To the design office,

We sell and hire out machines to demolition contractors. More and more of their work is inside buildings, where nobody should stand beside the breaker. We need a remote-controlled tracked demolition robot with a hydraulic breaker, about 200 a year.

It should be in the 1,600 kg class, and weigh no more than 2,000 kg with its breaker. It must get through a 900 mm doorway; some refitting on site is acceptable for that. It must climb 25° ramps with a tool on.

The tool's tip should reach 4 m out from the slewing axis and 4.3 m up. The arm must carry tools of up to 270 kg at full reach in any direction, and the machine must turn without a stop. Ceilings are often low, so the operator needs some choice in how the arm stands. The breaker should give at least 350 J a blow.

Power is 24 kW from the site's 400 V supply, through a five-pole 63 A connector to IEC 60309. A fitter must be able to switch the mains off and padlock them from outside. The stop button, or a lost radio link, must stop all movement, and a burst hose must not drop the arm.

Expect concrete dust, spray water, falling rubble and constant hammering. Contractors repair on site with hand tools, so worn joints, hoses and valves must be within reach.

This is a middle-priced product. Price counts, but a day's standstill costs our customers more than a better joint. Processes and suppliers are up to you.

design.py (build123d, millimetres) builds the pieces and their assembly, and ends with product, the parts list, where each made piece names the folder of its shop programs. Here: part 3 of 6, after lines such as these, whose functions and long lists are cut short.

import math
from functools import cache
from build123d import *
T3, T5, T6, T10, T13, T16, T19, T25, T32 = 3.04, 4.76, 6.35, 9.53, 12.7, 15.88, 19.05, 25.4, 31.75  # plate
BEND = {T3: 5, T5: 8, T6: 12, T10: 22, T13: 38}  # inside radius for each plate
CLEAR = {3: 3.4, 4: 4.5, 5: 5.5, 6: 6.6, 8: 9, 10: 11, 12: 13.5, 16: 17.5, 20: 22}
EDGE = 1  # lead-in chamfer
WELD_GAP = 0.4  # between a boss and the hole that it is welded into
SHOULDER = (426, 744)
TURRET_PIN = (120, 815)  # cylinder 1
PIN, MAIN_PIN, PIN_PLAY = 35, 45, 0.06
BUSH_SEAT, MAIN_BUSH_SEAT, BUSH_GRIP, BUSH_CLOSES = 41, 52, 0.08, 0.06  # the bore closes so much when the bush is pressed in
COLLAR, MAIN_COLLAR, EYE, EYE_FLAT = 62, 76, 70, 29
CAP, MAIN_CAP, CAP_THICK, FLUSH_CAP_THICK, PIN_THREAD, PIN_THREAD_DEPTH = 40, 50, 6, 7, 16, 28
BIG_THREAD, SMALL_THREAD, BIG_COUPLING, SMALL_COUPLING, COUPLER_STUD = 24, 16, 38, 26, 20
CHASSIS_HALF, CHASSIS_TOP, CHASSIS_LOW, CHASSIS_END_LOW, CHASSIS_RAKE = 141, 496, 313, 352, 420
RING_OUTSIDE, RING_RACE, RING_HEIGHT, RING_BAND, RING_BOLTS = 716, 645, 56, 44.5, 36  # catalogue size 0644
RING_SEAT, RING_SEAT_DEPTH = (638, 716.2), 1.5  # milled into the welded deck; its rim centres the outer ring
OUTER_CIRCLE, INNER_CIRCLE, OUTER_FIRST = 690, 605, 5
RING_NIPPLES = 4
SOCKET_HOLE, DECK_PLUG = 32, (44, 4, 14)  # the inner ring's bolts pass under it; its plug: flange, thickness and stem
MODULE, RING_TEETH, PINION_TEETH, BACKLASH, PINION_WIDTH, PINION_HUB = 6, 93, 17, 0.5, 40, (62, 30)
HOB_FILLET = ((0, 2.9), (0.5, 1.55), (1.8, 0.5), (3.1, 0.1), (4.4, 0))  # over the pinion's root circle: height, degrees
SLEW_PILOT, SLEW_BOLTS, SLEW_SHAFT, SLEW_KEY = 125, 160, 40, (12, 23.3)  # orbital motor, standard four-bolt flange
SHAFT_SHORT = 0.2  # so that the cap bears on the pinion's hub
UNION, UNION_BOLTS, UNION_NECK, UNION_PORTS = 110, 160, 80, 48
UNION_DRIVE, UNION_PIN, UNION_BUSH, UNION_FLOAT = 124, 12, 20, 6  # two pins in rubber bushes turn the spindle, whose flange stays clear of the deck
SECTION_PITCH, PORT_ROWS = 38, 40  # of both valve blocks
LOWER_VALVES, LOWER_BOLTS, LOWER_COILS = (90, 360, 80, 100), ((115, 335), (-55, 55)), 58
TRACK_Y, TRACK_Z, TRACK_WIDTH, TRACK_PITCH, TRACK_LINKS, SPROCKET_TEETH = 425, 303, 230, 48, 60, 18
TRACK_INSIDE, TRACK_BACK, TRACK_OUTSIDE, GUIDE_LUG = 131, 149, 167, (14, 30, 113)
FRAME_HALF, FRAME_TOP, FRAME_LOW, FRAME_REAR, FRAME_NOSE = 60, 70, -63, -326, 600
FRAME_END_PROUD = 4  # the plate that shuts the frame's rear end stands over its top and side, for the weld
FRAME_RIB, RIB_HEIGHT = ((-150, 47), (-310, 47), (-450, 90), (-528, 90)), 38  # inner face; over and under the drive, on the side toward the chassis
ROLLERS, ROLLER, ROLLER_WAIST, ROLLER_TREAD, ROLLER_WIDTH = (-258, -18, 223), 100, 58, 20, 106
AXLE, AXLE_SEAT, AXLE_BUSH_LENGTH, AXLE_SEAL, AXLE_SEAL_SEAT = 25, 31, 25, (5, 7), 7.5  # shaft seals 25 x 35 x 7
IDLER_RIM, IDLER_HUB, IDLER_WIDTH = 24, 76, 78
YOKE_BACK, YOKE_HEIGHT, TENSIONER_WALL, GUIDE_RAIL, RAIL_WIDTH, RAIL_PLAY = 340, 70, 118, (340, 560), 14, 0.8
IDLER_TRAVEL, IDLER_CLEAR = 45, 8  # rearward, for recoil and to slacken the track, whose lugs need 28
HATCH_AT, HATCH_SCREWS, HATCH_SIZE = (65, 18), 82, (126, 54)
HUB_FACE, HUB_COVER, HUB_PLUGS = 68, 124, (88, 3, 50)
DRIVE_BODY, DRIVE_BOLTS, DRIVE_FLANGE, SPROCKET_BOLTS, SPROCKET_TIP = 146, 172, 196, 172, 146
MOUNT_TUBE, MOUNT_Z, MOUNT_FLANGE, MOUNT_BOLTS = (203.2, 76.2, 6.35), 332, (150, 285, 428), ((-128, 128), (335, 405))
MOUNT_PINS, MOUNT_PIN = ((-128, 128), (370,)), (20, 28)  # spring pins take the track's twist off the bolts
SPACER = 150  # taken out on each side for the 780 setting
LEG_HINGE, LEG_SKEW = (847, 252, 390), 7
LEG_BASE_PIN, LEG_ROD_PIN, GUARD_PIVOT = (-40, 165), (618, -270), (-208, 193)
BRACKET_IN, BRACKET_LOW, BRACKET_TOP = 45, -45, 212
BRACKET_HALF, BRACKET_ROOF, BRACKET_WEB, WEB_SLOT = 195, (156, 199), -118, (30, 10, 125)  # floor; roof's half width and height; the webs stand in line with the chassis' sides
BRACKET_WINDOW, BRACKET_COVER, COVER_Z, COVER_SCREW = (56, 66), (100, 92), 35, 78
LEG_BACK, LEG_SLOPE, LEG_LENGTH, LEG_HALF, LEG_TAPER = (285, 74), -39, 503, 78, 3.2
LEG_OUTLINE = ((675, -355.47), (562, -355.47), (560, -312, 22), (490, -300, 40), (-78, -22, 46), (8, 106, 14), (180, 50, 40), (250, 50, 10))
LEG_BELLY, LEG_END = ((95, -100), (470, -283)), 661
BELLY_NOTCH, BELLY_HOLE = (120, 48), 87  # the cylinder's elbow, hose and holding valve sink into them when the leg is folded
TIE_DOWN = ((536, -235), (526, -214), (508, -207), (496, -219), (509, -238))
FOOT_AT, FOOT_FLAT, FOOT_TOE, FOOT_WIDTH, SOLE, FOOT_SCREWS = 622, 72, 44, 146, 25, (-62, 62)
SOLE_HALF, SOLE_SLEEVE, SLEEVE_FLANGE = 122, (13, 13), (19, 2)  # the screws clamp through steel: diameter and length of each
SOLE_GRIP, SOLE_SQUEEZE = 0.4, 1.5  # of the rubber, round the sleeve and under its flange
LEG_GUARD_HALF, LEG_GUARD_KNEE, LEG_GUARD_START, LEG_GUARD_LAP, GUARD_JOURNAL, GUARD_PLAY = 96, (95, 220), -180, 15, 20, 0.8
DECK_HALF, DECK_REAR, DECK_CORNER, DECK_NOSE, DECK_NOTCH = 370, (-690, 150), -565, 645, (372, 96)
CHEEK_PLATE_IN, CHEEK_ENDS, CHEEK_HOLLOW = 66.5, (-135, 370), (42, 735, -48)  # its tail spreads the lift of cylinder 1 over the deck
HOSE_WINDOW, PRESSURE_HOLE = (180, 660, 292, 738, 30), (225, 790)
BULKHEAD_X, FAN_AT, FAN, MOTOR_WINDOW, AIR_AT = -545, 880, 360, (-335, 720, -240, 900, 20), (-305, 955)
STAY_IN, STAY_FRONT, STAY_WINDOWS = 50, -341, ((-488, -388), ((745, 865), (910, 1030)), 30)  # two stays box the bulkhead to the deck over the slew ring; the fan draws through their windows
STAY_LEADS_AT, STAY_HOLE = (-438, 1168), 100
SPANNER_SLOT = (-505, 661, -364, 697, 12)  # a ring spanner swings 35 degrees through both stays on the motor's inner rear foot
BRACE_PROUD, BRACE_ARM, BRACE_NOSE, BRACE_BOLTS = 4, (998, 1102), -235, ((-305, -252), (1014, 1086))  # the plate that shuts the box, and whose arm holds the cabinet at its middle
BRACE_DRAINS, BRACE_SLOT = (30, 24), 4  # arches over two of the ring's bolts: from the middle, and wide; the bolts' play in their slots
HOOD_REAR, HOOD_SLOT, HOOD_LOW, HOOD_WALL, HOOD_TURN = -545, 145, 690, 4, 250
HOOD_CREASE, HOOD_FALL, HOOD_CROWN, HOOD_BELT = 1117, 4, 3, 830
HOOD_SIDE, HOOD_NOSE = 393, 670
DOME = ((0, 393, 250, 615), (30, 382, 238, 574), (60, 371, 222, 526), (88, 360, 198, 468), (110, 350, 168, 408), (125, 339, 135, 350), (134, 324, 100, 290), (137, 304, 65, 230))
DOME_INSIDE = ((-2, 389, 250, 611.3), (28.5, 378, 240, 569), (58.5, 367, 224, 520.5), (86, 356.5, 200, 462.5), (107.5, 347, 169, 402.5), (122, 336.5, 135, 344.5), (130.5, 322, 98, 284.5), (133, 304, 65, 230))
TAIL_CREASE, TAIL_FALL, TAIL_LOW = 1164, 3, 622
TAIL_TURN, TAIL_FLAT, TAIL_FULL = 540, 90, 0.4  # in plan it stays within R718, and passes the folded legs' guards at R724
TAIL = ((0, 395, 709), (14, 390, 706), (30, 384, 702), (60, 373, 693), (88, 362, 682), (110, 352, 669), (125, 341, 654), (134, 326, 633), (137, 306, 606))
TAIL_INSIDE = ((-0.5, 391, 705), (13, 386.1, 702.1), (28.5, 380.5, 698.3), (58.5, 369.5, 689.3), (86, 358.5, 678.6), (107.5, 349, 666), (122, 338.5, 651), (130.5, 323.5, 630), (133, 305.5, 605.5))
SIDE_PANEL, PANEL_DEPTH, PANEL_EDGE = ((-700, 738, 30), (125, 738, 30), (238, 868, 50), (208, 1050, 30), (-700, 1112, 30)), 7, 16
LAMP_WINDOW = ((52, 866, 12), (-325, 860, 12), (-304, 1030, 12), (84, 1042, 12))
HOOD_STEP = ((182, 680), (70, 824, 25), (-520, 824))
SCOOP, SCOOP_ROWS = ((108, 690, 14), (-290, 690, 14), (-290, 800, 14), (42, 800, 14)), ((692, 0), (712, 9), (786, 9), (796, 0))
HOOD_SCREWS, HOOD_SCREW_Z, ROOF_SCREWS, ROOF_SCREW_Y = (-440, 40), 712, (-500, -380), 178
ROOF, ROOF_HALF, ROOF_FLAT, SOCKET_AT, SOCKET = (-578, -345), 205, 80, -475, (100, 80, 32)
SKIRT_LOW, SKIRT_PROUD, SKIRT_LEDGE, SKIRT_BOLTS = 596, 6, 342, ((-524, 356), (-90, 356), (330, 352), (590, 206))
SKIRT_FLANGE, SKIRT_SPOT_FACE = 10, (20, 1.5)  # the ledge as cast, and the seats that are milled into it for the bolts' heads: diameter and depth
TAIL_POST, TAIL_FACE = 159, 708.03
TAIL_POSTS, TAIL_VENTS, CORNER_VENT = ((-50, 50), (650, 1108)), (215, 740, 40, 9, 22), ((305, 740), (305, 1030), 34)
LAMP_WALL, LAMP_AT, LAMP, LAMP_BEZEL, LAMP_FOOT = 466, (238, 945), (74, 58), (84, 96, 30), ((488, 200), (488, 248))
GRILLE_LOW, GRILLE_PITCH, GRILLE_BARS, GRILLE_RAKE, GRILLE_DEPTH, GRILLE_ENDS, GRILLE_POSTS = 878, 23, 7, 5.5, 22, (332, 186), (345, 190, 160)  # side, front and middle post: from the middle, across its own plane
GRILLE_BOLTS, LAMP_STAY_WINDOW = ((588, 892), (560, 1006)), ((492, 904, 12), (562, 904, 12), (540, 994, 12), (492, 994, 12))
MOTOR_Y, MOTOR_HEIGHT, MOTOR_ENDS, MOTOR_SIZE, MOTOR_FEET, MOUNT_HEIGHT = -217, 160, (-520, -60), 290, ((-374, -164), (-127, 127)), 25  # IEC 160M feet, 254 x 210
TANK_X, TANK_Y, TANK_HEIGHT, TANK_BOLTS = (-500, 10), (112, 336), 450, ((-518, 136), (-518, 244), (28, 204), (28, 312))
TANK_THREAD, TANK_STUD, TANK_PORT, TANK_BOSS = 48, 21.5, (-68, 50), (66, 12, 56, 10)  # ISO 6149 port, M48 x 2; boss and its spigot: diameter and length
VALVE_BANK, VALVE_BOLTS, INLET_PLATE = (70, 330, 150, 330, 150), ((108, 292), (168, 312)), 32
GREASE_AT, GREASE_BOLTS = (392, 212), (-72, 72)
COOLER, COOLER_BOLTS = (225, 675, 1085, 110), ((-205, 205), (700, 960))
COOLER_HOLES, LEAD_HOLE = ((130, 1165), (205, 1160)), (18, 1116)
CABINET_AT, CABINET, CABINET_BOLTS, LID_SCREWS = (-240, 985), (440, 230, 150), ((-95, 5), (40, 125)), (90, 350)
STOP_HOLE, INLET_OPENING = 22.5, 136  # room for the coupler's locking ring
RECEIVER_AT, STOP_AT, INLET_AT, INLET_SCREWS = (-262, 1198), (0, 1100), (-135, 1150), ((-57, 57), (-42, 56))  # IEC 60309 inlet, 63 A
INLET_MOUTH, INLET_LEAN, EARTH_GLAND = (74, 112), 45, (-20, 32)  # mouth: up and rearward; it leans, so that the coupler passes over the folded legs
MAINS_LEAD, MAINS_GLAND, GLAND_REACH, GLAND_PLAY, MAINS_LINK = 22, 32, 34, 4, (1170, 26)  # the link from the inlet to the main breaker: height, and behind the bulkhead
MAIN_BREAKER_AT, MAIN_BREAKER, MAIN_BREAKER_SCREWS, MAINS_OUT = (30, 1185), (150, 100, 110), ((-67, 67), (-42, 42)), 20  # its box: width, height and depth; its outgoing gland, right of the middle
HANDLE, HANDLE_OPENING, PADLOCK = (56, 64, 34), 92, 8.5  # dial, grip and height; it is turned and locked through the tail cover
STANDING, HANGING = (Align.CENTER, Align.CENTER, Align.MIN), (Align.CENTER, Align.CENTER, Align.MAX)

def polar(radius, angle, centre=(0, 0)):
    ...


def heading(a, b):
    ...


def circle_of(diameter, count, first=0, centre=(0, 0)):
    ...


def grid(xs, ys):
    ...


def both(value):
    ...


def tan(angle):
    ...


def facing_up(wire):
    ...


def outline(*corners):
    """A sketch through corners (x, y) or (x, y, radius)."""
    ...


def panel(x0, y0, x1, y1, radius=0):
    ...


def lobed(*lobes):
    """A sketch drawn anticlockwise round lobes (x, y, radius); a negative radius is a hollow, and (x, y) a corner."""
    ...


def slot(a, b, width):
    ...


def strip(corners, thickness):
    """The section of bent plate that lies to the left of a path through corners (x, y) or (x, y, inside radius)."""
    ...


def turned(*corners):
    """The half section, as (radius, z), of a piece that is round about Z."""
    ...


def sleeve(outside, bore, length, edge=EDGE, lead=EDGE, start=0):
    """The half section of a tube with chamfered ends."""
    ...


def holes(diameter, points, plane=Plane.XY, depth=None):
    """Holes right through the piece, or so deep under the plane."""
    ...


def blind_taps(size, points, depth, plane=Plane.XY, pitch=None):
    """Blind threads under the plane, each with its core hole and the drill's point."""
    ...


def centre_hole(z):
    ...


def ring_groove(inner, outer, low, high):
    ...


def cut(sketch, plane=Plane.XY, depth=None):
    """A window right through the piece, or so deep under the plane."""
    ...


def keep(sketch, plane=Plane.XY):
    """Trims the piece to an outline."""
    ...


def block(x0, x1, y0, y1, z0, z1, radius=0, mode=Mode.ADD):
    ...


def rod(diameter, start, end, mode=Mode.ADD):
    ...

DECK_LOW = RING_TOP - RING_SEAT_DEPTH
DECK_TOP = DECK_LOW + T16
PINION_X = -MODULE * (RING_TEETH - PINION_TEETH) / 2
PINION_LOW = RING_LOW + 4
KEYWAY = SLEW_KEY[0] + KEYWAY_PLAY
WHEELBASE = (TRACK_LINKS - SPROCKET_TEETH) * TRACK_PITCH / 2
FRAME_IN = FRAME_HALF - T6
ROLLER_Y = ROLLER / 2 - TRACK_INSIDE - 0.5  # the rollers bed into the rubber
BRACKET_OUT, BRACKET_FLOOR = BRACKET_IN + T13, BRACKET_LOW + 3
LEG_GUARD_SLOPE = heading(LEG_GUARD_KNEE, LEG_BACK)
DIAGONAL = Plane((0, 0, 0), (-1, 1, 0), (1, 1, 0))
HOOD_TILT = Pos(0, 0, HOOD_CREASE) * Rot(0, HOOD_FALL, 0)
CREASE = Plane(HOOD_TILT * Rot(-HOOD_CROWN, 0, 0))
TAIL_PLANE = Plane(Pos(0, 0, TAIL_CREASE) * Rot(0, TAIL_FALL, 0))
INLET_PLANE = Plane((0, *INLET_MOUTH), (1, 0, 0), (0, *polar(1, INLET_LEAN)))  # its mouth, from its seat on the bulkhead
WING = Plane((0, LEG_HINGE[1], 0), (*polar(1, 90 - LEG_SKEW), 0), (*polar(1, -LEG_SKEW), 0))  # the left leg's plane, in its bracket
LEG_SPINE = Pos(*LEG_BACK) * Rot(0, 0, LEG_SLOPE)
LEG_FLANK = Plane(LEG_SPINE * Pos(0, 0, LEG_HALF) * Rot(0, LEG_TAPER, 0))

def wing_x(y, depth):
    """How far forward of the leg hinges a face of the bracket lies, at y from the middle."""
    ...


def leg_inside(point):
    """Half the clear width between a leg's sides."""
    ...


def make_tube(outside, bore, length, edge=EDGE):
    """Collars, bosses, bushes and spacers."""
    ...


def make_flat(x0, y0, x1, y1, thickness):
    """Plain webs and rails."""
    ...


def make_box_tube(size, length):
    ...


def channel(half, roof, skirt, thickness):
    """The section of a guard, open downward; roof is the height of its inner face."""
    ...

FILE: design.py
def involute(teeth, tip, root, thinner, first=0):
    """The outline of a spur gear of the slew's module, with a tooth at the angle first."""
    pitch = MODULE * teeth / 2
    base = pitch * math.cos(math.radians(20))
    roll = lambda r: math.degrees(math.sqrt((r / base) ** 2 - 1) - math.acos(base / r))
    half = lambda r: 90 / teeth - math.degrees(thinner / 2 / pitch) + roll(pitch) - roll(max(r, base))
    if root < base:
        flank = [(root + rise, half(base) + spread) for rise, spread in HOB_FILLET] + [(r, half(r)) for k in range(1, 6) for r in [base + (tip - base) * k / 5]]
    else:
        flank = [(r, half(r)) for r in (root, (root + tip) / 2, tip)]
    edges = []
    for k in range(teeth):
        middle = first + 360 * k / teeth
        rising, falling = [polar(r, middle - a) for r, a in flank], [polar(r, middle + a) for r, a in flank[::-1]]
        for side in rising, falling:
            edges.append(Edge.make_three_point_arc(*side) if len(side) == 3 else Edge.make_spline([Vector(p) for p in side]))
        edges += [Edge.make_line(rising[-1], falling[0]), Edge.make_line(falling[-1], polar(root, middle + 360 / teeth - flank[0][1]))]
    return facing_up(Wire(edges))


def make_slew_inner_ring():
    pitch = MODULE * RING_TEETH / 2
    with BuildPart() as ring:
        Cylinder(RING_RACE / 2 - 0.25, RING_BAND, align=STANDING)
        cut(involute(RING_TEETH, pitch + 1.25 * MODULE, pitch - 0.9 * MODULE, 0, 180))
        holes(CLEAR[12], circle_of(INNER_CIRCLE, RING_BOLTS))
    return ring.part


def make_slew_outer_ring():
    with BuildPart() as ring:
        revolve(sleeve(RING_OUTSIDE, RING_RACE, RING_BAND))
        holes(CLEAR[12], circle_of(OUTER_CIRCLE, RING_BOLTS, OUTER_FIRST))
        for x, y in circle_of(RING_OUTSIDE - 2, RING_NIPPLES, 40):
            seat = Plane((x, y, RING_BAND / 3), z_dir=(x, y, 0)).location
            revolve(seat * turned((0, 0), (5, 0), (5, 5), (2.5, 6), (2.5, 8), (3.25, 10), (2, 12), (0, 12)), Axis(seat))
    return ring.part


def make_pinion_blank():
    with BuildPart() as blank:
        Cylinder(MODULE * (PINION_TEETH + 2) / 2, PINION_WIDTH, align=STANDING)
        Cylinder(PINION_HUB[0] / 2, PINION_HUB[1], align=HANGING)
        holes(SLEW_SHAFT, [(0, 0)])
    return blank.part


def make_pinion():
    pitch = MODULE * PINION_TEETH / 2
    with BuildPart() as pinion:
        extrude(involute(PINION_TEETH, pitch + MODULE, pitch - 1.25 * MODULE, BACKLASH), PINION_WIDTH)
        Cylinder(PINION_HUB[0] / 2, PINION_HUB[1], align=HANGING)
        holes(SLEW_SHAFT, [(0, 0)])
        cut(panel(0, -KEYWAY / 2, SLEW_KEY[1], KEYWAY / 2))
    return pinion.part


def make_slew_motor():
    """z = 0 is the face of its flange. The pilot, h8, bears the tooth force in the deck's bore, and the bolts only the torque."""
    pilot = SLEW_PILOT / 2 - 0.02
    with BuildPart() as motor:
        revolve(turned((0, 0), (pilot, 0), (pilot, EDGE - 9), (pilot - EDGE, -9), (0, -9)))
        block(-71, 71, -71, 71, 0, 18, 14)
        revolve(turned((0, 18), (62, 18), (62, 80), (66, 84), (66, 130), (58, 134), (58, 250, 8), (0, 250)))
        block(30, 78, -42, 42, 150, 230, 6)
        holes(CLEAR[12], circle_of(SLEW_BOLTS, 4, 45))
        holes(SLEW_SHAFT + 10.1, [(0, 0)], Plane.XY.offset(60), 70)
    return motor.part


def make_slew_shaft():
    """The motor's keyed output shaft; z = 0 is the lower end of the pinion's teeth."""
    r, end, top = SLEW_SHAFT / 2, -PINION_HUB[1], DECK_TOP + 59.9 - PINION_LOW
    with BuildPart() as shaft:
        revolve(turned((0, end + SHAFT_SHORT), (r - 0.01, end + SHAFT_SHORT), (r - 0.01, PINION_WIDTH), (r + 5, PINION_WIDTH), (r + 5, top), (0, top)))
        block(15, SLEW_KEY[1] - 0.3, 0.02 - SLEW_KEY[0] / 2, SLEW_KEY[0] / 2 - 0.02, end + 3, PINION_WIDTH - 3)
        blind_taps(16, [(0, 0)], PIN_THREAD_DEPTH, Plane((0, 0, end), z_dir=(0, 0, -1)))
    return shaft.part


def make_union_body():
    """z = 0 is the chassis deck."""
    with BuildPart() as body:
        revolve(turned((0, -110), (UNION / 2, -110), (UNION / 2, 0), (91, 0), (91, 14), (UNION / 2, 14), (UNION / 2, 80), (UNION_NECK / 2 + 0.05, 80), (UNION_NECK / 2 + 0.05, -90), (0, -90)))
        holes(CLEAR[8], circle_of(UNION_BOLTS, 4, 45))
    return body.part


def make_union_spindle():
    deck, neck, rim = DECK_LOW - CHASSIS_TOP, UNION_NECK / 2, UNION_DRIVE / 2 + 10
    top = deck - UNION_FLOAT
    with BuildPart() as spindle:
        revolve(turned((0, -89.9), (neck, -89.9), (neck, top - 20), (rim, top - 20), (rim, top), (neck, top), (neck, deck + 70, 4), (0, deck + 70)))
        for x, y in circle_of(UNION_DRIVE, 2):
            rod(UNION_PIN, (x, y, top), (x, y, deck + T16 + UNION_FLOAT))
    return spindle.part


def make_lower_valves():
    """An inlet plate, two sections for the tracks and four for the legs."""
    x0, x1, half, height = LOWER_VALVES
    with BuildPart() as valves:
        block(x0, x1, -half, half, 0, height - 40, 3)
        for x, y in grid(range(x0 + 40, x1 - 20, SECTION_PITCH), both(LOWER_COILS)):
            rod(30, (x, y, height - 40), (x, y, height + 20))
        blind_taps(10, [(x, -y) for x, y in grid(*LOWER_BOLTS)], 18, Plane((0, 0, 0), (1, 0, 0), (0, 0, -1)))
    return valves.part


# ---------------------------------------------------------------- Tracks, each in its side view: Z runs across, from the track's middle

def track_band(low, high, start, end):
    """The part of the track between two radii and two distances along its pitch line, from the top of the idler rearward."""
    half, radius = WHEELBASE / 2, SPROCKET_TEETH * TRACK_PITCH / 2 / math.pi

    def at(run, r):
        lap, run = divmod(run, WHEELBASE + math.pi * radius)
        x, y = (half - run, r) if run < WHEELBASE else polar(r, 90 + math.degrees((run - WHEELBASE) / radius), (-half, 0))
        return (-x, -y) if lap % 2 else (x, y)
    return outline(at(start[0], low), at(start[1], high), at(end[1], high), at(end[0], low))


def make_track():
    """Rubber track: carcass with sprocket windows, two rows of guide lugs, and staggered tread blocks."""
    ring = lambda r: slot((-WHEELBASE / 2, 0), (WHEELBASE / 2, 0), 2 * r)
    row = lambda low, high, shift, foot, top: [track_band(low, high, (s - foot, s - top), (s + foot, s + top)) for k in range(TRACK_LINKS) for s in [(k + shift) * TRACK_PITCH]]
    edge, (lug_in, lug_out, lug_tip) = TRACK_WIDTH / 2, GUIDE_LUG
    with BuildPart() as track:
        extrude(ring(TRACK_BACK), edge, both=True)
        extrude(ring(TRACK_INSIDE), edge, both=True, mode=Mode.SUBTRACT)
        extrude(row(TRACK_INSIDE - 5, TRACK_BACK + 5, 0, 12, 12), 12, both=True, mode=Mode.SUBTRACT)
        for way, shift in (1, 0.62), (-1, 0.38):
            extrude([Pos(0, 0, way * 13) * f for f in row(TRACK_BACK - 3, TRACK_OUTSIDE, shift, 16, 10)], edge - 14, dir=(0, 0, way))
            extrude([Pos(0, 0, way * lug_in) * f for f in row(TRACK_INSIDE + 3, lug_tip, 0.5, 13, 9)], lug_out - lug_in, dir=(0, 0, way))
    return track.part


def frame_outline(*rear):
    """The side of a track frame, from its lower rear end round the rollers' lobes to its nose."""
    lobes = [corner for x in ROLLERS for corner in ((x - 62, FRAME_LOW, 12), (x - 28, ROLLER_Y - 24, 20), (x + 28, ROLLER_Y - 24, 20), (x + 62, FRAME_LOW, 12))]
    return [*rear, *lobes[1:], (FRAME_NOSE, FRAME_LOW, 56)]

def make_frame_outer(hand):
    """The outer side of a track frame, with its top folded inward."""
    with BuildPart() as frame:
        extrude(Plane.ZY * strip([(-FRAME_IN, FRAME_TOP - T6), (FRAME_IN, FRAME_TOP - T6, BEND[T6]), (FRAME_IN, -130)], T6), 700, both=True)
        fold = FRAME_TOP - T6 - BEND[T6] - 4
        keep(outline(*frame_outline((FRAME_REAR, 90), (FRAME_REAR, FRAME_LOW), (ROLLERS[0] - 62, FRAME_LOW, 0)), (FRAME_NOSE, fold - 14, 36), (FRAME_NOSE - 50, fold), (FRAME_NOSE - 50, 90)))
        slot_end = WHEELBASE / 2 - math.sqrt(TRACK_INSIDE ** 2 - (FRAME_TOP - T6) ** 2) - IDLER_TRAVEL - IDLER_CLEAR
        cut(outline((slot_end, -80), (slot_end, IDLER_RIM / 2 + 4, 10), (700, IDLER_RIM / 2 + 4), (700, -80)), Plane.XZ)
        holes(CLEAR[12], grid(ROLLERS, [ROLLER_Y]))
        holes(CLEAR[8], grid([HATCH_AT[0] + x for x in both(HATCH_SCREWS / 2)], HATCH_AT[1:]))
        cut(Pos(*HATCH_AT) * slot((-8, 0), (8, 0), 34))
        if hand < 0:
            mirror(about=Plane.XY, mode=Mode.REPLACE)
    return frame.part


def make_frame_inner():
    """Toward the drive it widens, and carries the two ribs."""
    rear, r, (_, (waist, _), (shoulder, _), _) = -WHEELBASE / 2, DRIVE_FLANGE / 2 + 10, FRAME_RIB
    tail = (waist + 10, FRAME_TOP, 100), (shoulder, r, 100), (rear, r), (rear, -r), (shoulder, -r, 100), (ROLLERS[0] - 62, FRAME_LOW - 6, 12)
    with BuildPart() as frame:
        extrude(outline(*frame_outline(*tail), (FRAME_NOSE, FRAME_TOP, 56)), T13)
        with Locations((rear, 0)):
            Cylinder(r, T13, align=STANDING)
        holes(DRIVE_BODY + 0.5, [(rear, 0)])
        holes(CLEAR[12], circle_of(DRIVE_BOLTS, 6, 0, (rear, 0)) + grid(ROLLERS, [ROLLER_Y]))
        holes(12, [(0, MOUNT_Z - TRACK_Z)])  # vents the welded tube
    return frame.part


def make_frame_rib():
    """With the inner plate, two of them make a channel that carries the track's pull from the drive into the frame's box."""
    front, *bends, rear = FRAME_RIB
    with BuildPart() as rib:
        extrude(strip([rear, *[(*corner, BEND[T13]) for corner in bends[::-1]], front], T13), RIB_HEIGHT / 2, both=True)
    return rib.part


def make_frame_end():
    """X runs outward from the track's middle."""
    out, top = FRAME_HALF + FRAME_END_PROUD, FRAME_TOP + FRAME_END_PROUD
    with BuildPart() as end:
        extrude(outline((-FRAME_IN, FRAME_LOW), (out, FRAME_LOW, 6), (out, top, BEND[T6] + T6 + FRAME_END_PROUD), (-FRAME_IN, top)), T13 / 2, both=True)
    return end.part


def make_tensioner_wall():
    with BuildPart() as wall:
        extrude(outline((-FRAME_IN, -50), (FRAME_IN, -50), (FRAME_IN, FRAME_TOP - 22), (FRAME_IN - 16, FRAME_TOP - T6), (16 - FRAME_IN, FRAME_TOP - T6), (-FRAME_IN, FRAME_TOP - 22)), T13)
        holes(CLEAR[20], [(0, 0)])
    return wall.part


def make_guide_rail():
    return make_flat(GUIDE_RAIL[0], 0, GUIDE_RAIL[1], RAIL_WIDTH, T10)


def make_hatch():
    reach = (HATCH_SIZE[0] - HATCH_SIZE[1]) / 2
    with BuildPart() as hatch:
        extrude(slot((-reach, 0), (reach, 0), HATCH_SIZE[1]), T3)
        holes(CLEAR[8], grid(both(HATCH_SCREWS / 2), [0]))
    return hatch.part


def wheel_bore(half):
    """The seats of a wheel's two seals and of its bushes, from the top down."""
    seat, seal = AXLE_SEAT / 2, AXLE / 2 + AXLE_SEAL[0]
    upper = [(seal + 0.5, half), (seal, half - 0.5), (seal, half - AXLE_SEAL_SEAT), (seat + 0.5, half - AXLE_SEAL_SEAT), (seat, half - AXLE_SEAL_SEAT - 0.5)]
    return upper + [(r, -z) for r, z in upper[::-1]]


def make_roller():
    r, waist, half = ROLLER / 2, ROLLER_WAIST / 2, ROLLER_WIDTH / 2
    inner = half - ROLLER_TREAD
    with BuildPart() as roller:
        revolve(turned((r - 2, -half), (r, 2 - half), (r, -inner), (waist, -inner), (waist, inner), (r, inner), (r, half - 2), (r - 2, half), *wheel_bore(half)))
    return roller.part


def make_idler():
    r, rim, hub, half = TRACK_INSIDE, IDLER_RIM / 2, IDLER_HUB / 2, IDLER_WIDTH / 2
    with BuildPart() as idler:
        revolve(turned((hub - 4, -half), (hub, -rim - 4), (hub + 4, -rim), (r - 3, -rim), (r, 3 - rim), (r, rim - 3), (r - 3, rim), (hub + 4, rim), (hub, rim + 4), (hub - 4, half), *wheel_bore(half)))
    return idler.part


def make_axle_bush():
    return make_tube(AXLE_SEAT + BUSH_GRIP, AXLE + BUSH_CLOSES, AXLE_BUSH_LENGTH, 0.5)


def make_axle(half, thread=None):
    radius = (AXLE - PIN_PLAY) / 2
    with BuildPart() as axle:
        revolve(turned((0, -half), (radius - EDGE, -half), (radius, EDGE - half), (radius, half - EDGE), (radius - EDGE, half), (0, half)))
        for way in both(1) if thread else ():
            blind_taps(thread, [(0, 0)], 22, Plane((0, 0, way * half), z_dir=(0, 0, way)))
        if not thread:
            centre_hole(half)
    return axle.part


def make_roller_axle():
    return make_axle(FRAME_IN, 12)


YOKE_IN = IDLER_WIDTH / 2 + 0.5


def make_idler_axle():
    return make_axle(FRAME_IN - 0.25)


def make_yoke_arm():
    with BuildPart() as arm:
        extrude(outline((YOKE_BACK, -YOKE_HEIGHT / 2), (WHEELBASE / 2 + 45, -YOKE_HEIGHT / 2, 10), (WHEELBASE / 2 + 45, YOKE_HEIGHT / 2, 10), (YOKE_BACK, YOKE_HEIGHT / 2)), T13)
        holes(AXLE, [(WHEELBASE / 2, 0)])
    return arm.part


def make_yoke_head():
    with BuildPart() as head:
        extrude(panel(-YOKE_IN, -YOKE_HEIGHT / 2, YOKE_IN, YOKE_HEIGHT / 2), T19)
        holes(20, [(0, 0)])
    return head.part


def make_tensioner():
    """Along Z from its wall to the yoke: the ram, which grease has driven out of its cylinder, and the recoil spring round that. Each can give the idler's whole travel."""
    length, ram = YOKE_BACK + 6 - TENSIONER_WALL - T13, 8 + IDLER_TRAVEL
    first, last = ram + 10, ram + 142
    coils = [corner for z in range(first + 10, last - 10, 20) for corner in ((27, z), (38, z + 1), (38, z + 11), (27, z + 12))]
    with BuildPart() as tensioner:
        revolve(turned((0, -52), (4, -52), (4, -40), (10, -40), (10, 0), (26, 0), (26, 8), (18, 8), (18, ram), (39, ram), (39, first), (27, first), *coils, (27, last), (39, last), (39, last + 10),
                       (18, last + 10), (18, length), (10, length), (10, length + T19), (0, length + T19)))
    return tensioner.part


def make_track_motor():
    """The fixed half of a planetary track drive, with its motor and brake."""
    with BuildPart() as motor:
        revolve(turned((0, -114), (56, -114), (DRIVE_BODY / 2, -96), (DRIVE_BODY / 2, -FRAME_IN), (DRIVE_FLANGE / 2, -FRAME_IN), (DRIVE_FLANGE / 2, -34), (55, -34), (55, 40), (0, 40)))
        holes(12, circle_of(DRIVE_BOLTS, 6))
    return motor.part


def make_track_hub():
    """Its cover lies sunk in the rim, with the oil plugs."""
    rim, cover = HUB_COVER / 2, HUB_FACE - 3
    with BuildPart() as hub:
        revolve(turned((55.05, -33.9), (DRIVE_FLANGE / 2 - 4, -33.9), (DRIVE_FLANGE / 2 - 4, -T19 / 2), (DRIVE_BODY / 2, -T19 / 2), (DRIVE_BODY / 2, HUB_FACE, 4), (rim, HUB_FACE), (rim, cover - 2), (rim - 3, cover - 2),
                       (rim - 4, cover), (0, cover), (0, 40.1), (55.05, 40.1)))
        holes(10, circle_of(SPROCKET_BOLTS, 9))
        for x, y in circle_of(*HUB_PLUGS):
            rod(16, (x, y, cover), (x, y, HUB_FACE))
            cut(Pos(x, y) * outline(*circle_of(7, 6)), Plane.XY.offset(HUB_FACE), 5)
    return hub.part


def make_sprocket():
    step = 360 / SPROCKET_TEETH
    tooth = outline(*[(*polar(r, 90 + a), corner) for r, a, corner in ((TRACK_INSIDE - 2, -4.7, 0), (SPROCKET_TIP, -1.6, 2), (SPROCKET_TIP, 1.6, 2), (TRACK_INSIDE - 2, 4.7, 0))])
    with BuildPart() as sprocket:
        Cylinder(TRACK_INSIDE, T19, align=STANDING)
        extrude([Rot(0, 0, k * step) * tooth for k in range(SPROCKET_TEETH)], T19)
        roots = [edge for edge in sprocket.edges().filter_by(Axis.Z) if abs(math.hypot(edge.center().X, edge.center().Y) - TRACK_INSIDE) < 0.01 and abs(edge.center().Y) > 1]
        fillet(roots, 3)
        holes(DRIVE_BODY + 0.5, [(0, 0)])
        holes(CLEAR[10], circle_of(SPROCKET_BOLTS, 9))
    return sprocket.part


def make_mount_flange(hole=CLEAR[16]):
    half, low, high = MOUNT_FLANGE
    with BuildPart() as flange:
        extrude(panel(-half, low, half, high, 14), T16)
        holes(hole, grid(*MOUNT_BOLTS))
        holes(MOUNT_PIN[0], grid(*MOUNT_PINS))
        cut(slot((-60, MOUNT_Z), (60, MOUNT_Z), 40))
    return flange.part


def make_tapped_flange():
    return make_mount_flange(16)


def make_spacer_tube():
    return make_box_tube(MOUNT_TUBE, SPACER - 2 * T16)


def make_frame_tube():
    return make_box_tube(MOUNT_TUBE, TRACK_Y - FRAME_IN - T13 - CHASSIS_HALF - SPACER - T16)


# ---------------------------------------------------------------- Outriggers

def vee(depth, thickness, radius):
    """The plan of a plate that follows both legs' planes, with its rear face at depth."""
    return strip([(wing_x(400, depth), 400), (wing_x(0, depth), 0, radius), (wing_x(400, depth), -400)], thickness)


def make_bracket_plate(depth):
    """X runs away from the slew axis, from the middle of the leg hinges."""
    u, w = GUARD_PIVOT
    with BuildPart() as plate:
        extrude(vee(depth, T13, BEND[T13]), 300, both=True)
        block(-200, 200, 0, 500, -300, 300, mode=Mode.INTERSECT)
        keep(lobed((-330, BRACKET_LOW), (0, 0, -BRACKET_LOW), (*LEG_BASE_PIN, 44), (u, w, BRACKET_TOP - w), (-330, BRACKET_TOP)), WING)
        holes(COLLAR + WELD_GAP, [(0, 0), LEG_BASE_PIN], WING)
        holes(10, [GUARD_PIVOT], WING)
        cut(Pos(wing_u(0, depth), COVER_Z) * slot((-40, 0), (BRACKET_WINDOW[0] - BRACKET_WINDOW[1] / 2, 0), BRACKET_WINDOW[1]), WING)
        if depth > 0:
            holes(8, [(wing_u(0, BRACKET_OUT) + COVER_SCREW, COVER_Z)], WING)
        mirror(about=Plane.XZ)
    return plate.part


def wing_u(y, depth):
    """The place in the left leg's plane of a point that lies y from the middle."""
    return (y - LEG_HINGE[1]) / math.cos(math.radians(LEG_SKEW)) + depth * tan(LEG_SKEW)


def make_bracket_front():
    return make_bracket_plate(BRACKET_IN)


def make_bracket_back():
    return make_bracket_plate(-BRACKET_OUT)


def bracket_plan(half):
    """What lies between the front and the back plate."""
    edge = lambda depth: [(wing_x(abs(y), depth), y) for y in (-half, 0, half)]
    return outline(*edge(BRACKET_IN - 0.1), *edge(0.4 - BRACKET_IN)[::-1])


def make_bracket_floor():
    with BuildPart() as floor:
        extrude(bracket_plan(BRACKET_HALF), T10)
        holes(20, [(wing_x(0, 0), 0)])  # drain
    return floor.part


def make_bracket_roof():
    with BuildPart() as roof:
        extrude(bracket_plan(BRACKET_ROOF[0]), T10)
    return roof.part


def make_bracket_web():
    """Ties the front plate to the back; the leg's hoses pass through its slot."""
    (width, low, high), half = WEB_SLOT, BRACKET_IN - 0.1
    with BuildPart() as plate:
        extrude(panel(-half, BRACKET_FLOOR + T10, half, BRACKET_ROOF[1]), T13)
        cut(slot((0, low + width / 2), (0, high - width / 2), width))
    return plate.part


def make_bracket_cover():
    reach, height = BRACKET_COVER
    with BuildPart() as cover:
        extrude(vee(BRACKET_OUT, T3, BEND[T13]), 200, both=True)
        block(-200, 200, 0, 500, -300, 300, mode=Mode.INTERSECT)
        keep(Pos(wing_u(0, BRACKET_OUT), COVER_Z) * slot((-60, 0), (reach - height / 2, 0), height), WING)
        holes(CLEAR[8], [(wing_u(0, BRACKET_OUT) + COVER_SCREW, COVER_Z)], WING)
        mirror(about=Plane.XZ)
    return cover.part


def on_flank(point):
    """A point of the leg's side view, in the plane of its tapered side."""
    spine = (LEG_SPINE.inverse() * Pos(point[0], point[1])).position
    return (spine.X / math.cos(math.radians(LEG_TAPER)), spine.Y, *point[2:])


def make_leg_half(hand):
    """One side of a leg, with half of its back folded over."""
    fold = -T6 - BEND[T6] - 3
    section = Plane(LEG_FLANK.location * Plane.ZY.location)
    with BuildPart() as half:
        extrude(section * strip([(-130, -T6), (-T6, -T6, BEND[T6]), (-T6, -340)], T6), 700, both=True)
        keep(outline((0, 5), (LEG_LENGTH, 5), (LEG_LENGTH, fold), *map(on_flank, LEG_OUTLINE), (0, fold)), LEG_FLANK)
        block(-200, 900, -600, 400, 0, 200, mode=Mode.INTERSECT)
        for point in (0, 0), LEG_ROD_PIN:
            x, y = on_flank(point)
            holes(COLLAR + 2 * WELD_GAP, [(x + T6 / 2 * tan(LEG_TAPER), y)], LEG_FLANK)
        hook = [on_flank(p) for p in TIE_DOWN]
        cut(Sketch() + [slot(a, b, 9) for a, b in zip(hook, hook[1:])] + [Pos(*p) * Face(Wire.make_circle(7)) for p in (hook[0], hook[-1])], LEG_FLANK)
        if hand < 0:
            mirror(about=Plane.XY, mode=Mode.REPLACE)
    return half.part


def make_leg_end():
    """Closes the leg over its foot."""
    outer = LEG_END + T6
    low, high = LEG_OUTLINE[0][1], LEG_BACK[1] + (outer - LEG_BACK[0]) * tan(LEG_SLOPE) - T6 / math.cos(math.radians(LEG_SLOPE)) - 0.15
    narrow, wide = [leg_inside((outer, y)) - 0.15 for y in (low, high)]
    with BuildPart() as plate:
        extrude(outline((-narrow, low), (narrow, low), (wide, high, BEND[T6] + 5), (-wide, high, BEND[T6] + 5)), T6)
    return plate.part


def make_leg_belly():
    length, wide, narrow = math.dist(*LEG_BELLY), *[leg_inside(p) - 0.15 for p in LEG_BELLY]
    with BuildPart() as belly:
        extrude(outline((0, -wide), (length, -narrow), (length, narrow), (0, wide)), T5)
        cut(slot((length - BELLY_NOTCH[0] + BELLY_NOTCH[1] / 2, 0), (length + 10, 0), BELLY_NOTCH[1]))
        holes(BELLY_NOTCH[1], [(BELLY_HOLE, 0)])
    return belly.part


def foot_path(toe, radius):
    return [(*polar(toe, 135, (-FOOT_FLAT, 0)),), (-FOOT_FLAT, 0, radius), (FOOT_FLAT, 0, radius), polar(toe, 45, (FOOT_FLAT, 0))]


def toe_planes():
    """The underside of each upturned end, at its screws."""
    return [Plane((way * x, y, 0), (0, 0, 1), (way, -1, 0)) for way in both(1) for x, y in [polar(FOOT_TOE - 3, 45, (FOOT_FLAT, 0))]]


def make_foot():
    with BuildPart() as foot:
        extrude(strip(foot_path(FOOT_TOE + 12, BEND[T10]), T10), FOOT_WIDTH / 2, both=True)
        for plane in toe_planes():
            holes(CLEAR[8], grid(FOOT_SCREWS, [0]), plane.offset(1), 20)
    return foot.part


def make_sole():
    with BuildPart() as sole:
        extrude(strip(foot_path(FOOT_TOE + 12, BEND[T10] + T10)[::-1], SOLE), FOOT_WIDTH / 2 + 2, both=True)
        keep(panel(-SOLE_HALF, -2 * SOLE, SOLE_HALF, 100))
        for plane in toe_planes():
            holes(SOLE_SLEEVE[0] - SOLE_GRIP, grid(FOOT_SCREWS, [0]), plane.offset(SOLE), SOLE + 1)
            holes(SLEEVE_FLANGE[0] + 1, grid(FOOT_SCREWS, [0]), plane.offset(SOLE + 1), SOLE + 1 - SOLE_SLEEVE[1] - SOLE_SQUEEZE)
    return sole.part


def make_sole_sleeve():
    (outside, length), (flange, thick), bore = SOLE_SLEEVE, SLEEVE_FLANGE, 4.25
    with BuildPart() as bush:
        revolve(turned((bore, 0), (outside / 2 - 0.5, 0), (outside / 2, 0.5), (outside / 2, length), (flange / 2, length), (flange / 2, length + thick), (bore, length + thick)))
    return bush.part


GUARD_FOLD = -BEND[T3] - 3
GUARD_RELIEF = (88, 150)
NOSE_FRAME = Pos(*LEG_GUARD_KNEE) * Rot(0, 0, LEG_GUARD_SLOPE)
MITRE = [polar(r, LEG_GUARD_SLOPE / 2 - 90, LEG_GUARD_KNEE) for r in (12, 128)]


def make_leg_guard(hand):
    """The level half of the guard over a leg's cylinder, hinged on the bracket. Its side toward the hood is cut higher."""
    (u, w), (knee, roof) = GUARD_PIVOT, LEG_GUARD_KNEE
    with BuildPart() as guard:
        extrude(channel(LEG_GUARD_HALF, roof, 60, T3), 400, both=True)
        keep(outline((knee - 4.2, roof + 9), (LEG_GUARD_START, roof + 9), (LEG_GUARD_START, roof + GUARD_FOLD), (u - 21, w + 19, 19), (u - 21, w - 20, 19), (-88, 158, 20), (-62, 127, 20), (15, MITRE[1][1], 10), MITRE[1], MITRE[0]))
        cut(panel(-90, 0, 200, GUARD_RELIEF[1]), Plane.XY.offset(-40), 100)
        holes(GUARD_JOURNAL + GUARD_PLAY, [GUARD_PIVOT])
        if hand < 0:
            mirror(about=Plane.XY, mode=Mode.REPLACE)
    return guard.part


def make_leg_guard_nose(hand):
    """Its sloping half, along X from the knee; the tip rides on the leg's back."""
    length = math.dist(LEG_GUARD_KNEE, LEG_BACK) + LEG_GUARD_LAP
    seen = lambda p: (*tuple((NOSE_FRAME.inverse() * Pos(p[0], p[1])).position)[:2], *p[2:])
    with BuildPart() as nose:
        extrude(channel(LEG_GUARD_HALF, 0, -150, T3), 400, both=True)
        keep(outline((length, 9), (seen(MITRE[0])[0], 9), seen(MITRE[0]), seen(MITRE[1]), seen((180, 40, 10)), seen((256, 40, 10)), (length, GUARD_FOLD - 6)))
        block(-3.9, 5, 0, T3, *both(LEG_GUARD_HALF + GUARD_FOLD - T3 - 1))
        cut(outline(seen((0, GUARD_RELIEF[1])), seen((*GUARD_RELIEF, 10)), (130, -72, 10), (160, -40, 10), (length, -40), (length, -200), (0, -200)), Plane.XY.offset(-40), 100)
        if hand < 0:
            mirror(about=Plane.XY, mode=Mode.REPLACE)
    return nose.part


def make_guard_journal():
    reach, bore = LEG_GUARD_HALF + GUARD_PLAY - BRACKET_OUT, 5.25
    with BuildPart() as journal:
        revolve(turned((bore, 0), (GUARD_JOURNAL / 2 - 0.5, 0), (GUARD_JOURNAL / 2, 0.5), (GUARD_JOURNAL / 2, reach), (14, reach), (14, reach + 3), (13.5, reach + 3.5), (bore, reach + 3.5)))
    return journal.part


# ---------------------------------------------------------------- Turret frame and covers, in machine coordinates

def waterline(side, start, nose, rear=-800, full=0.7, flat=0):
    """Half a plan of the hood: straight to start, then round the corner to the nose, which may have a flat."""
    corner = Edge.make_bezier((start, side), (start + full * (nose - start), side), (nose, flat + full * (side - flat)), (nose, flat))
    return facing_up(Wire([*Wire.make_polygon([(nose, flat)] * bool(flat) + [(nose, 0), (rear, 0), (rear, side), (start, side)], close=False).edges(), corner]))


def motor_mounts():
    return [(x, MOTOR_Y + y) for x, y in grid(*MOTOR_FEET)]


def mirrored(points):
    return [(x, way * y) for way in (1, -1) for x, y in points]


def grease_bolts():
    return [(GREASE_AT[0], GREASE_AT[1] + y) for y in GREASE_BOLTS]


def make_turret_deck():
    x, half = DECK_NOTCH
    side = [(*DECK_REAR, 120), (DECK_CORNER, DECK_HALF - 14, 20), (HOOD_REAR, DECK_HALF - 14), (HOOD_REAR + 14, DECK_HALF), (400, DECK_HALF, 450), (580, 272, 200), (DECK_NOSE, half, 10), (x, half, 10)]
    with BuildPart() as deck:
        extrude(outline(*side, *[(c[0], -c[1], *c[2:]) for c in side[::-1]]), T16)
        holes(UNION_NECK + 6, [(0, 0)])
        holes(SLEW_PILOT, [(PINION_X, 0)])  # milled in one set-up with the ring's seat, which fixes the backlash
        holes(SOCKET_HOLE, [(INNER_CIRCLE / 2, 0)])
        holes(UNION_BUSH, circle_of(UNION_DRIVE, 2))
        holes(12, circle_of(OUTER_CIRCLE, RING_BOLTS, OUTER_FIRST) + circle_of(SLEW_BOLTS, 4, 45, (PINION_X, 0)))
        holes(10, motor_mounts() + list(TANK_BOLTS) + grid(*VALVE_BOLTS))
        holes(8, mirrored(SKIRT_BOLTS) + mirrored(LAMP_FOOT) + grease_bolts())
        ring_groove(RING_SEAT[0] / 2, RING_SEAT[1] / 2, 0, RING_SEAT_DEPTH)
    return deck.part


def make_deck_plug():
    """A ribbed rubber plug that keeps grit out of the slew gear; z = 0 is the top of the deck."""
    (flange, thick, stem), r = DECK_PLUG, SOCKET_HOLE / 2
    ribs = [corner for z in range(-stem, -3, 4) for corner in ((r - 1, z), (r + 0.3, z + 2), (r + 0.3, z + 3), (r - 1, z + 3))]
    with BuildPart() as plug:
        revolve(turned((0, -stem), *ribs, (r - 1, 0), (flange / 2, 0), (flange / 2, thick, 2), (0, thick)))
    return plug.part


def make_turret_cheek():
    back, front = CHEEK_ENDS
    with BuildPart() as cheek:
        extrude(lobed((back, DECK_TOP), (front, DECK_TOP), (*SHOULDER, 60), (*TURRET_PIN, 52), CHEEK_HOLLOW, (back, DECK_TOP + 14)), T16)
        holes(MAIN_COLLAR + WELD_GAP, [SHOULDER])
        holes(COLLAR + WELD_GAP, [TURRET_PIN])
        cut(panel(*HOSE_WINDOW))
        holes(44, [PRESSURE_HOLE])
    return cheek.part


ROOF_HEIGHT = DOME_INSIDE[-1][0]


def roof_path():
    """The top of the roof plate across the machine: its wings lie under the hood's crown."""
    height = lambda y: ROOF_HEIGHT / math.cos(math.radians(HOOD_CROWN)) - y * tan(HOOD_CROWN)
    return [(ROOF_HALF, height(ROOF_HALF)), (ROOF_FLAT, height(ROOF_FLAT), BEND[T5]), (-ROOF_FLAT, height(ROOF_FLAT), BEND[T5]), (-ROOF_HALF, height(ROOF_HALF))]


def make_roof():
    """The dark plate between the hood's halves, in their sloping frame."""
    with BuildPart() as roof:
        extrude(Plane.YZ.offset(ROOF[0]) * strip(roof_path(), T5), ROOF[1] - ROOF[0], dir=(1, 0, 0))
        holes(SOCKET[1], [(SOCKET_AT, 0)])
        for way in both(1):
            holes(CLEAR[8], grid(ROOF_SCREWS, [way * ROOF_SCREW_Y]), Plane(Rot(-way * HOOD_CROWN, 0, 0)))
    return roof.part


def make_guide_socket():
    """Takes the cable guide's stem."""
    return make_tube(*SOCKET)


def cabinet_bolts():
    return [(CABINET_AT[0] + y, CABINET_AT[1] + z) for y, z in grid(*CABINET_BOLTS)]


def make_bulkhead():
    """Across the machine: X is the machine's Y, and Y its height."""
    under = [(HOOD_TILT * Pos(0, y, z - T5 / math.cos(math.radians(HOOD_CROWN)))).position for y, z, *_ in roof_path()]
    top = [(p.Y, p.Z + (p.X - BULKHEAD_X - T6) * tan(HOOD_FALL) - 0.1) for p in under]
    side = [(SKIRT_LEDGE - 4, DECK_TOP), (SKIRT_LEDGE - 4, DECK_TOP + 30, 20), (DECK_HALF - 2, DECK_TOP + 80, 20), (DECK_HALF - 2, 1150, 40), (318, 1255, 20), (ROOF_HALF + 8, 1255)]
    with BuildPart() as wall:
        extrude(outline(*side, *top, *[(-c[0], *c[1:]) for c in side[::-1]]), T6)
        holes(FAN, [(0, FAN_AT)])
        holes(CLEAR[8], grid(*COOLER_BOLTS))
        holes(6, cabinet_bolts())
        cut(panel(*MOTOR_WINDOW))
        holes(64, [(sum(TANK_Y) / 2 - TANK_PORT[0], DECK_TOP + T5 + TANK_PORT[1])])  # for the drain plug
        holes(SMALL_THREAD, [AIR_AT])
        holes(6, grid([RECEIVER_AT[0] + y for y in both(52)], RECEIVER_AT[1:]))
        holes(6, [(INLET_AT[0] + y, INLET_AT[1] + z) for y, z in grid(*INLET_SCREWS)])
        holes(SMALL_THREAD + GLAND_PLAY, [(INLET_AT[0] - EARTH_GLAND[0], INLET_AT[1] + EARTH_GLAND[1])])
        holes(6, [(MAIN_BREAKER_AT[0] + y, MAIN_BREAKER_AT[1] + z) for y, z in grid(*MAIN_BREAKER_SCREWS)])
        holes(MAINS_GLAND + GLAND_PLAY, [(MAIN_BREAKER_AT[0] - MAINS_OUT, MAIN_BREAKER_AT[1])])
        holes(44, COOLER_HOLES)
        holes(24, [LEAD_HOLE])
    return wall.part


def make_bulkhead_stay():
    """In side view, from the deck to the roof."""
    under, back, ((x0, x1), levels, radius) = (HOOD_TILT * Pos(0, 0, roof_path()[1][1] - T5)).position, BULKHEAD_X + T6, STAY_WINDOWS
    top = lambda x: (x, under.Z + (under.X - x) * tan(HOOD_FALL) - 0.1)
    with BuildPart() as stay:
        extrude(outline((back, DECK_TOP), (STAY_FRONT, DECK_TOP), top(STAY_FRONT), top(back)), T6)
        for low, high in levels:
            cut(panel(x0, low, x1, high, radius))
        cut(panel(*SPANNER_SLOT))
        holes(STAY_HOLE, [STAY_LEADS_AT])
    return stay.part


def make_cabinet_brace():
    """It stands across both stays' front edges; its flange lies on the cabinet's side."""
    half, wall, (low, high), (y, arch) = STAY_IN + T6 + BRACE_PROUD, CABINET_AT[0] + CABINET[1] / 2, BRACE_ARM, BRACE_DRAINS
    with BuildPart() as brace:
        extrude(Plane.XY.offset(DECK_TOP) * strip([(STAY_FRONT, half), (STAY_FRONT, wall, BEND[T6]), (BRACE_NOSE, wall)], T6), high - DECK_TOP, dir=(0, 0, 1))
        keep(outline((half, DECK_TOP), (half, high), (wall, high), (wall, low), (-half, low, 30), (-half, DECK_TOP)), Plane.YZ)
        for way in both(1):
            cut(slot((way * y, DECK_TOP - arch), (way * y, DECK_TOP + arch / 4), arch), Plane.YZ)
        for x, z in grid(*BRACE_BOLTS):
            cut(slot((x - BRACE_SLOT / 2, z), (x + BRACE_SLOT / 2, z), CLEAR[6]), Plane.XZ)
    return brace.part


@cache
def hood_body(wall):
    """The solid under the left hood, or, with wall, the room inside it."""
    rows = DOME_INSIDE if wall else DOME
    line = lambda *row: waterline(*row, full=0.7 + wall / 2000)
    with BuildPart() as body:
        loft([Plane.XY.offset(z) * line(HOOD_SIDE - wall, HOOD_TURN, HOOD_NOSE - wall) for z in (600, HOOD_BELT)] + [CREASE.offset(rows[0][0]) * line(*rows[0][1:])], ruled=True)
        loft([CREASE.offset(height) * line(*row) for height, *row in rows])
        flank, lean = outline(*SIDE_PANEL), heading((0, 0), (PANEL_EDGE, PANEL_DEPTH))
        rims = [Face(flank.outer_wire().offset_2d(PANEL_EDGE / 4 - depth * PANEL_EDGE / PANEL_DEPTH + wall * tan(lean / 2))) for depth in (-1, PANEL_DEPTH)]
        loft([Plane.XZ.offset(wall - HOOD_SIDE + depth) * rim for depth, rim in zip((-1, PANEL_DEPTH), rims)], ruled=True, mode=Mode.SUBTRACT)
    return body.part


def hood_step():
    (_, low), *_, (end, _) = HOOD_STEP
    return outline(*HOOD_STEP, (end, low))


def make_hood(hand):
    with BuildPart() as hood:
        add(hood_body(0))
        add(hood_body(HOOD_WALL), mode=Mode.SUBTRACT)
        block(HOOD_REAR, 800, HOOD_SLOT, 500, HOOD_LOW, 1400, mode=Mode.INTERSECT)
        cut(outline(*LAMP_WINDOW), DIAGONAL)
        cut(hood_step(), DIAGONAL)
        holes(CLEAR[8], grid(HOOD_SCREWS, [HOOD_SCREW_Z]), Plane.XZ)
        holes(CLEAR[8], grid(ROOF_SCREWS, [ROOF_SCREW_Y]), CREASE)
        if hand < 0:
            mirror(about=Plane.XZ, mode=Mode.REPLACE)
    return hood.part


@cache
def tail_body(wall):
    """The solid under the rear cover, with X running rearward."""
    rows = TAIL_INSIDE if wall else TAIL
    line = lambda side, nose: waterline(side, TAIL_TURN - wall / 7, nose, 400, TAIL_FULL - wall / 1400, TAIL_FLAT)
    with BuildPart() as body:
        loft([Plane.XY.offset(560) * line(TAIL[0][1] - wall, TAIL_PLANE.from_local_coords((TAIL[0][2], 0, 0)).X - wall), TAIL_PLANE.offset(rows[0][0]) * line(*rows[0][1:])], ruled=True)
        loft([TAIL_PLANE.offset(height) * line(*row) for height, *row in rows])
        mirror(about=Plane.XZ)
    return body.part


def tail_vents():
    half, low, pitch, count, width = TAIL_VENTS
    (y, z0), (_, z1), size = CORNER_VENT
    return [slot((-half, low + k * pitch), (half, low + k * pitch), width) for k in range(count)] + [slot((way * y, z0), (way * y, z1), size) for way in both(1)]


def inlet_mouth():
    """In the tail cover's coordinates."""
    return Plane(Plane((-BULKHEAD_X, -INLET_AT[0], INLET_AT[1]), (0, 1, 0), (1, 0, 0)).location * INLET_PLANE.location)

def make_tail_cover():
    with BuildPart() as cover:
        add(tail_body(0))
        add(tail_body(HOOD_WALL), mode=Mode.SUBTRACT)
        block(3 - HOOD_REAR, 900, -500, 500, TAIL_LOW, 1400, mode=Mode.INTERSECT)
        extrude([Plane.YZ * vent for vent in tail_vents()], 900, dir=(1, 0, 0), mode=Mode.SUBTRACT)
        holes(CLEAR[8], grid(*TAIL_POSTS), Plane.YZ)
        holes(STOP_HOLE, [STOP_AT], Plane.YZ)
        holes(INLET_OPENING, [(0, 0)], inlet_mouth().offset(50), 100)
        holes(HANDLE_OPENING, [(-MAIN_BREAKER_AT[0], MAIN_BREAKER_AT[1])], Plane.YZ)
    return cover.part


def make_tail_post():
    """Carries the rear cover, from the bulkhead."""
    with BuildPart() as post:
        revolve(turned((0, 0), (9, 0), (9.525, 0.525), (9.525, TAIL_POST - EDGE), (9.525 - EDGE, TAIL_POST), (0, TAIL_POST)))
        blind_taps(8, [(0, 0)], 20, Plane.XY.offset(TAIL_POST))
    return post.part


def skirt_skin(rows):
    """A solid through waterlines given as (height, distance outside the hood)."""
    with BuildPart() as skin:
        loft([Plane.XY.offset(z) * waterline(HOOD_SIDE + out, HOOD_TURN, HOOD_NOSE + out) for z, out in rows], ruled=True)
    return skin.part


SKIRT_TOP, SKIRT_SEAT = HOOD_STEP[-1][1] - 3, DECK_TOP + SKIRT_FLANGE - SKIRT_SPOT_FACE[1]
skirt_out = lambda z: SKIRT_PROUD - (z - DECK_TOP) * tan(1.2)


@cache
def skirt_wall():
    """The left skirt without its scoop and holes; it is parted at the deck's top."""
    ledge, lip = SKIRT_LEDGE - HOOD_SIDE, DECK_HALF + 5 - HOOD_SIDE
    (foot, _), (knee, *_), _ = HOOD_STEP
    with BuildPart() as wall:
        add(skirt_skin([(SKIRT_LOW, -9), (DECK_TOP, SKIRT_PROUD), (SKIRT_TOP + 20, skirt_out(SKIRT_TOP + 20))]))
        add(skirt_skin([(SKIRT_LOW - 1, lip + 1.5), (DECK_TOP, lip)]), mode=Mode.SUBTRACT)
        add(skirt_skin([(DECK_TOP, ledge), (DECK_TOP + SKIRT_FLANGE, ledge + 1)]), mode=Mode.SUBTRACT)
        add(skirt_skin([(DECK_TOP + SKIRT_FLANGE, -22), (DECK_TOP + SKIRT_FLANGE + 4, -18), (SKIRT_TOP + 21, -14)]), mode=Mode.SUBTRACT)
        keep(outline((800, 500), (800, HOOD_LOW - 2), (foot - 8, HOOD_LOW - 2), (knee - 5, SKIRT_TOP, 22), (-600, SKIRT_TOP), (-600, 500)), DIAGONAL)
        extrude(Plane.XY.offset(DECK_TOP - 1) * panel(MOTOR_FEET[0][0] - 26, 300, MOTOR_FEET[0][1] + 26, 365, 12), 16, dir=(0, 0, 1), taper=-3, mode=Mode.SUBTRACT)  # clears the motor's mounts
        for x in HOOD_SCREWS:
            extrude(Plane.XY.offset(HOOD_LOW - 2) * panel(x - 22, HOOD_SIDE - 16.5, x + 22, HOOD_SIDE - HOOD_WALL, 3), 40, dir=(0, 0, 1), taper=1)
        keep(outline((HOOD_REAR + 2, 500), (HOOD_REAR - 1, DECK_TOP), (HOOD_REAR + 5, 900), (800, 900), (800, 500)), Plane.XZ)
        keep(outline((HOOD_SLOT + 2, 500), (HOOD_SLOT - 2, DECK_TOP), (HOOD_SLOT + 4, 900), (500, 900), (500, 500)), Plane.YZ)
    return wall.part


@cache
def skirt_scoop():
    with BuildPart() as scoop:
        extrude(DIAGONAL * outline(*SCOOP), 1000, dir=DIAGONAL.z_dir)
        add(skirt_skin([(680, 12), *[(z, skirt_out(z) - depth + 0.4 * (not depth)) for z, depth in SCOOP_ROWS], (810, 12)]), mode=Mode.SUBTRACT)
    return scoop.part


def make_skirt(hand):
    """Side guard and corner guard in one casting."""
    with BuildPart() as skirt:
        add(skirt_wall())
        add(skirt_scoop(), mode=Mode.SUBTRACT)
        holes(SKIRT_SPOT_FACE[0], SKIRT_BOLTS, Plane.XY.offset(DECK_TOP + SKIRT_FLANGE), SKIRT_SPOT_FACE[1])
        holes(CLEAR[8], SKIRT_BOLTS, Plane.XY.offset(SKIRT_SEAT), SKIRT_FLANGE)
        holes(8, grid(HOOD_SCREWS, [HOOD_SCREW_Z]), Plane.XZ)
        if hand < 0:
            mirror(about=Plane.XZ, mode=Mode.REPLACE)
    return skirt.part


def grille_shift(k):
    return -k * GRILLE_RAKE


GRILLE_NOSE = HOOD_NOSE - 8


def make_grille_bar():
    with BuildPart() as bar:
        extrude(waterline(HOOD_SIDE + 3, HOOD_TURN, GRILLE_NOSE), T5)
        cut(waterline(HOOD_SIDE + 3 - GRILLE_DEPTH, HOOD_TURN, GRILLE_NOSE - GRILLE_DEPTH, -900))
        keep(outline((GRILLE_ENDS[0] + 12, 420), (GRILLE_ENDS[0] - 38, 370), (GRILLE_ENDS[0] - 38, 160), (600, 160), (680, 240), (680, 420)))
    return bar.part


GRILLE_FOOT, GRILLE_TOP = GRILLE_LOW - 8, GRILLE_LOW + (GRILLE_BARS - 1) * GRILLE_PITCH + T5 + 4


def grille_post(back, front, bar_edge, bolts=()):
    """A comb whose notches hold the bars; bar_edge gives the inner edge of each."""
    with BuildPart() as post:
        extrude(outline((back[0], GRILLE_FOOT, 3), (front[0], GRILLE_FOOT, 3), (front[1], GRILLE_TOP, 3), (back[1], GRILLE_TOP, 3)), T5)
        for k in range(GRILLE_BARS):
            cut(panel(bar_edge(k), GRILLE_LOW + k * GRILLE_PITCH, 900, GRILLE_LOW + k * GRILLE_PITCH + T5 + 0.3))
        if bolts:
            holes(CLEAR[8], bolts)
    return post.part


def make_grille_front_post():
    return grille_post((578, 541), (624, 587), lambda k: 607.5 + grille_shift(k), GRILLE_BOLTS)


def make_grille_middle_post():
    return grille_post((579, 555), (602, 578), lambda k: 586.5 - 3.6 * k)


def make_grille_side_post():
    return grille_post((356, 350), (384, 378), lambda k: 368 - 0.88 * k)


def make_lamp_stay():
    """It reaches forward from the lamp's wall, and the grille is bolted on its end."""
    with BuildPart() as stay:
        extrude(outline((LAMP_WALL + T6, GRILLE_FOOT), (607, GRILLE_FOOT, 3), (570, GRILLE_TOP, 3), (LAMP_WALL + T6, GRILLE_TOP)), T6)
        cut(outline(*LAMP_STAY_WINDOW))
        holes(CLEAR[8], GRILLE_BOLTS)
    return stay.part


def make_lamp_wall():
    """Across the machine, behind the lamp."""
    with BuildPart() as wall:
        extrude(outline((180, DECK_TOP + T6), (262, DECK_TOP + T6), (262, 840, 20), (312, 880, 20), (312, 1030, 20), (180, 1030, 6)), T6)
        holes(CLEAR[8], [LAMP_AT])
        holes(18, [(LAMP_AT[0], LAMP_AT[1] - 28)])  # the lamp's lead
    return wall.part


def make_lamp_foot():
    with BuildPart() as foot:
        extrude(panel(LAMP_WALL - 8, 176, LAMP_WALL + 36, 266, 6), T6)
        holes(CLEAR[8], LAMP_FOOT)
    return foot.part


def make_lamp():
    (lens, depth), (width, height, corner) = LAMP, LAMP_BEZEL
    with BuildPart() as lamp:
        revolve(turned((0, 0), (lens / 2 - 3, 0), (width / 2 - 2, 14), (width / 2 - 2, depth - 18), (0, depth - 18)))
        block(-width / 2, width / 2, -height / 2, height / 2, depth - 18, depth - 3, corner)
        holes(lens + 0.1, [(0, 0)], Plane.XY.offset(depth), 6)
        blind_taps(8, [(0, 0)], 14, Plane((0, 0, 0), z_dir=(0, 0, -1)))
    return lamp.part


def make_lamp_lens():
    r, depth = LAMP[0] / 2, LAMP[1]
    with BuildPart() as lens:
        revolve(turned((0, depth - 6), (r, depth - 6), (r, depth, 4), (0, depth)))
    return lens.part


# ---------------------------------------------------------------- Power unit

def make_motor_mount():
    with BuildPart() as mount:
        Cylinder(18, MOUNT_HEIGHT, align=STANDING)
        Cylinder(5, 14, align=HANGING)
        blind_taps(10, [(0, 0)], 14, Plane.XY.offset(MOUNT_HEIGHT))
    return mount.part
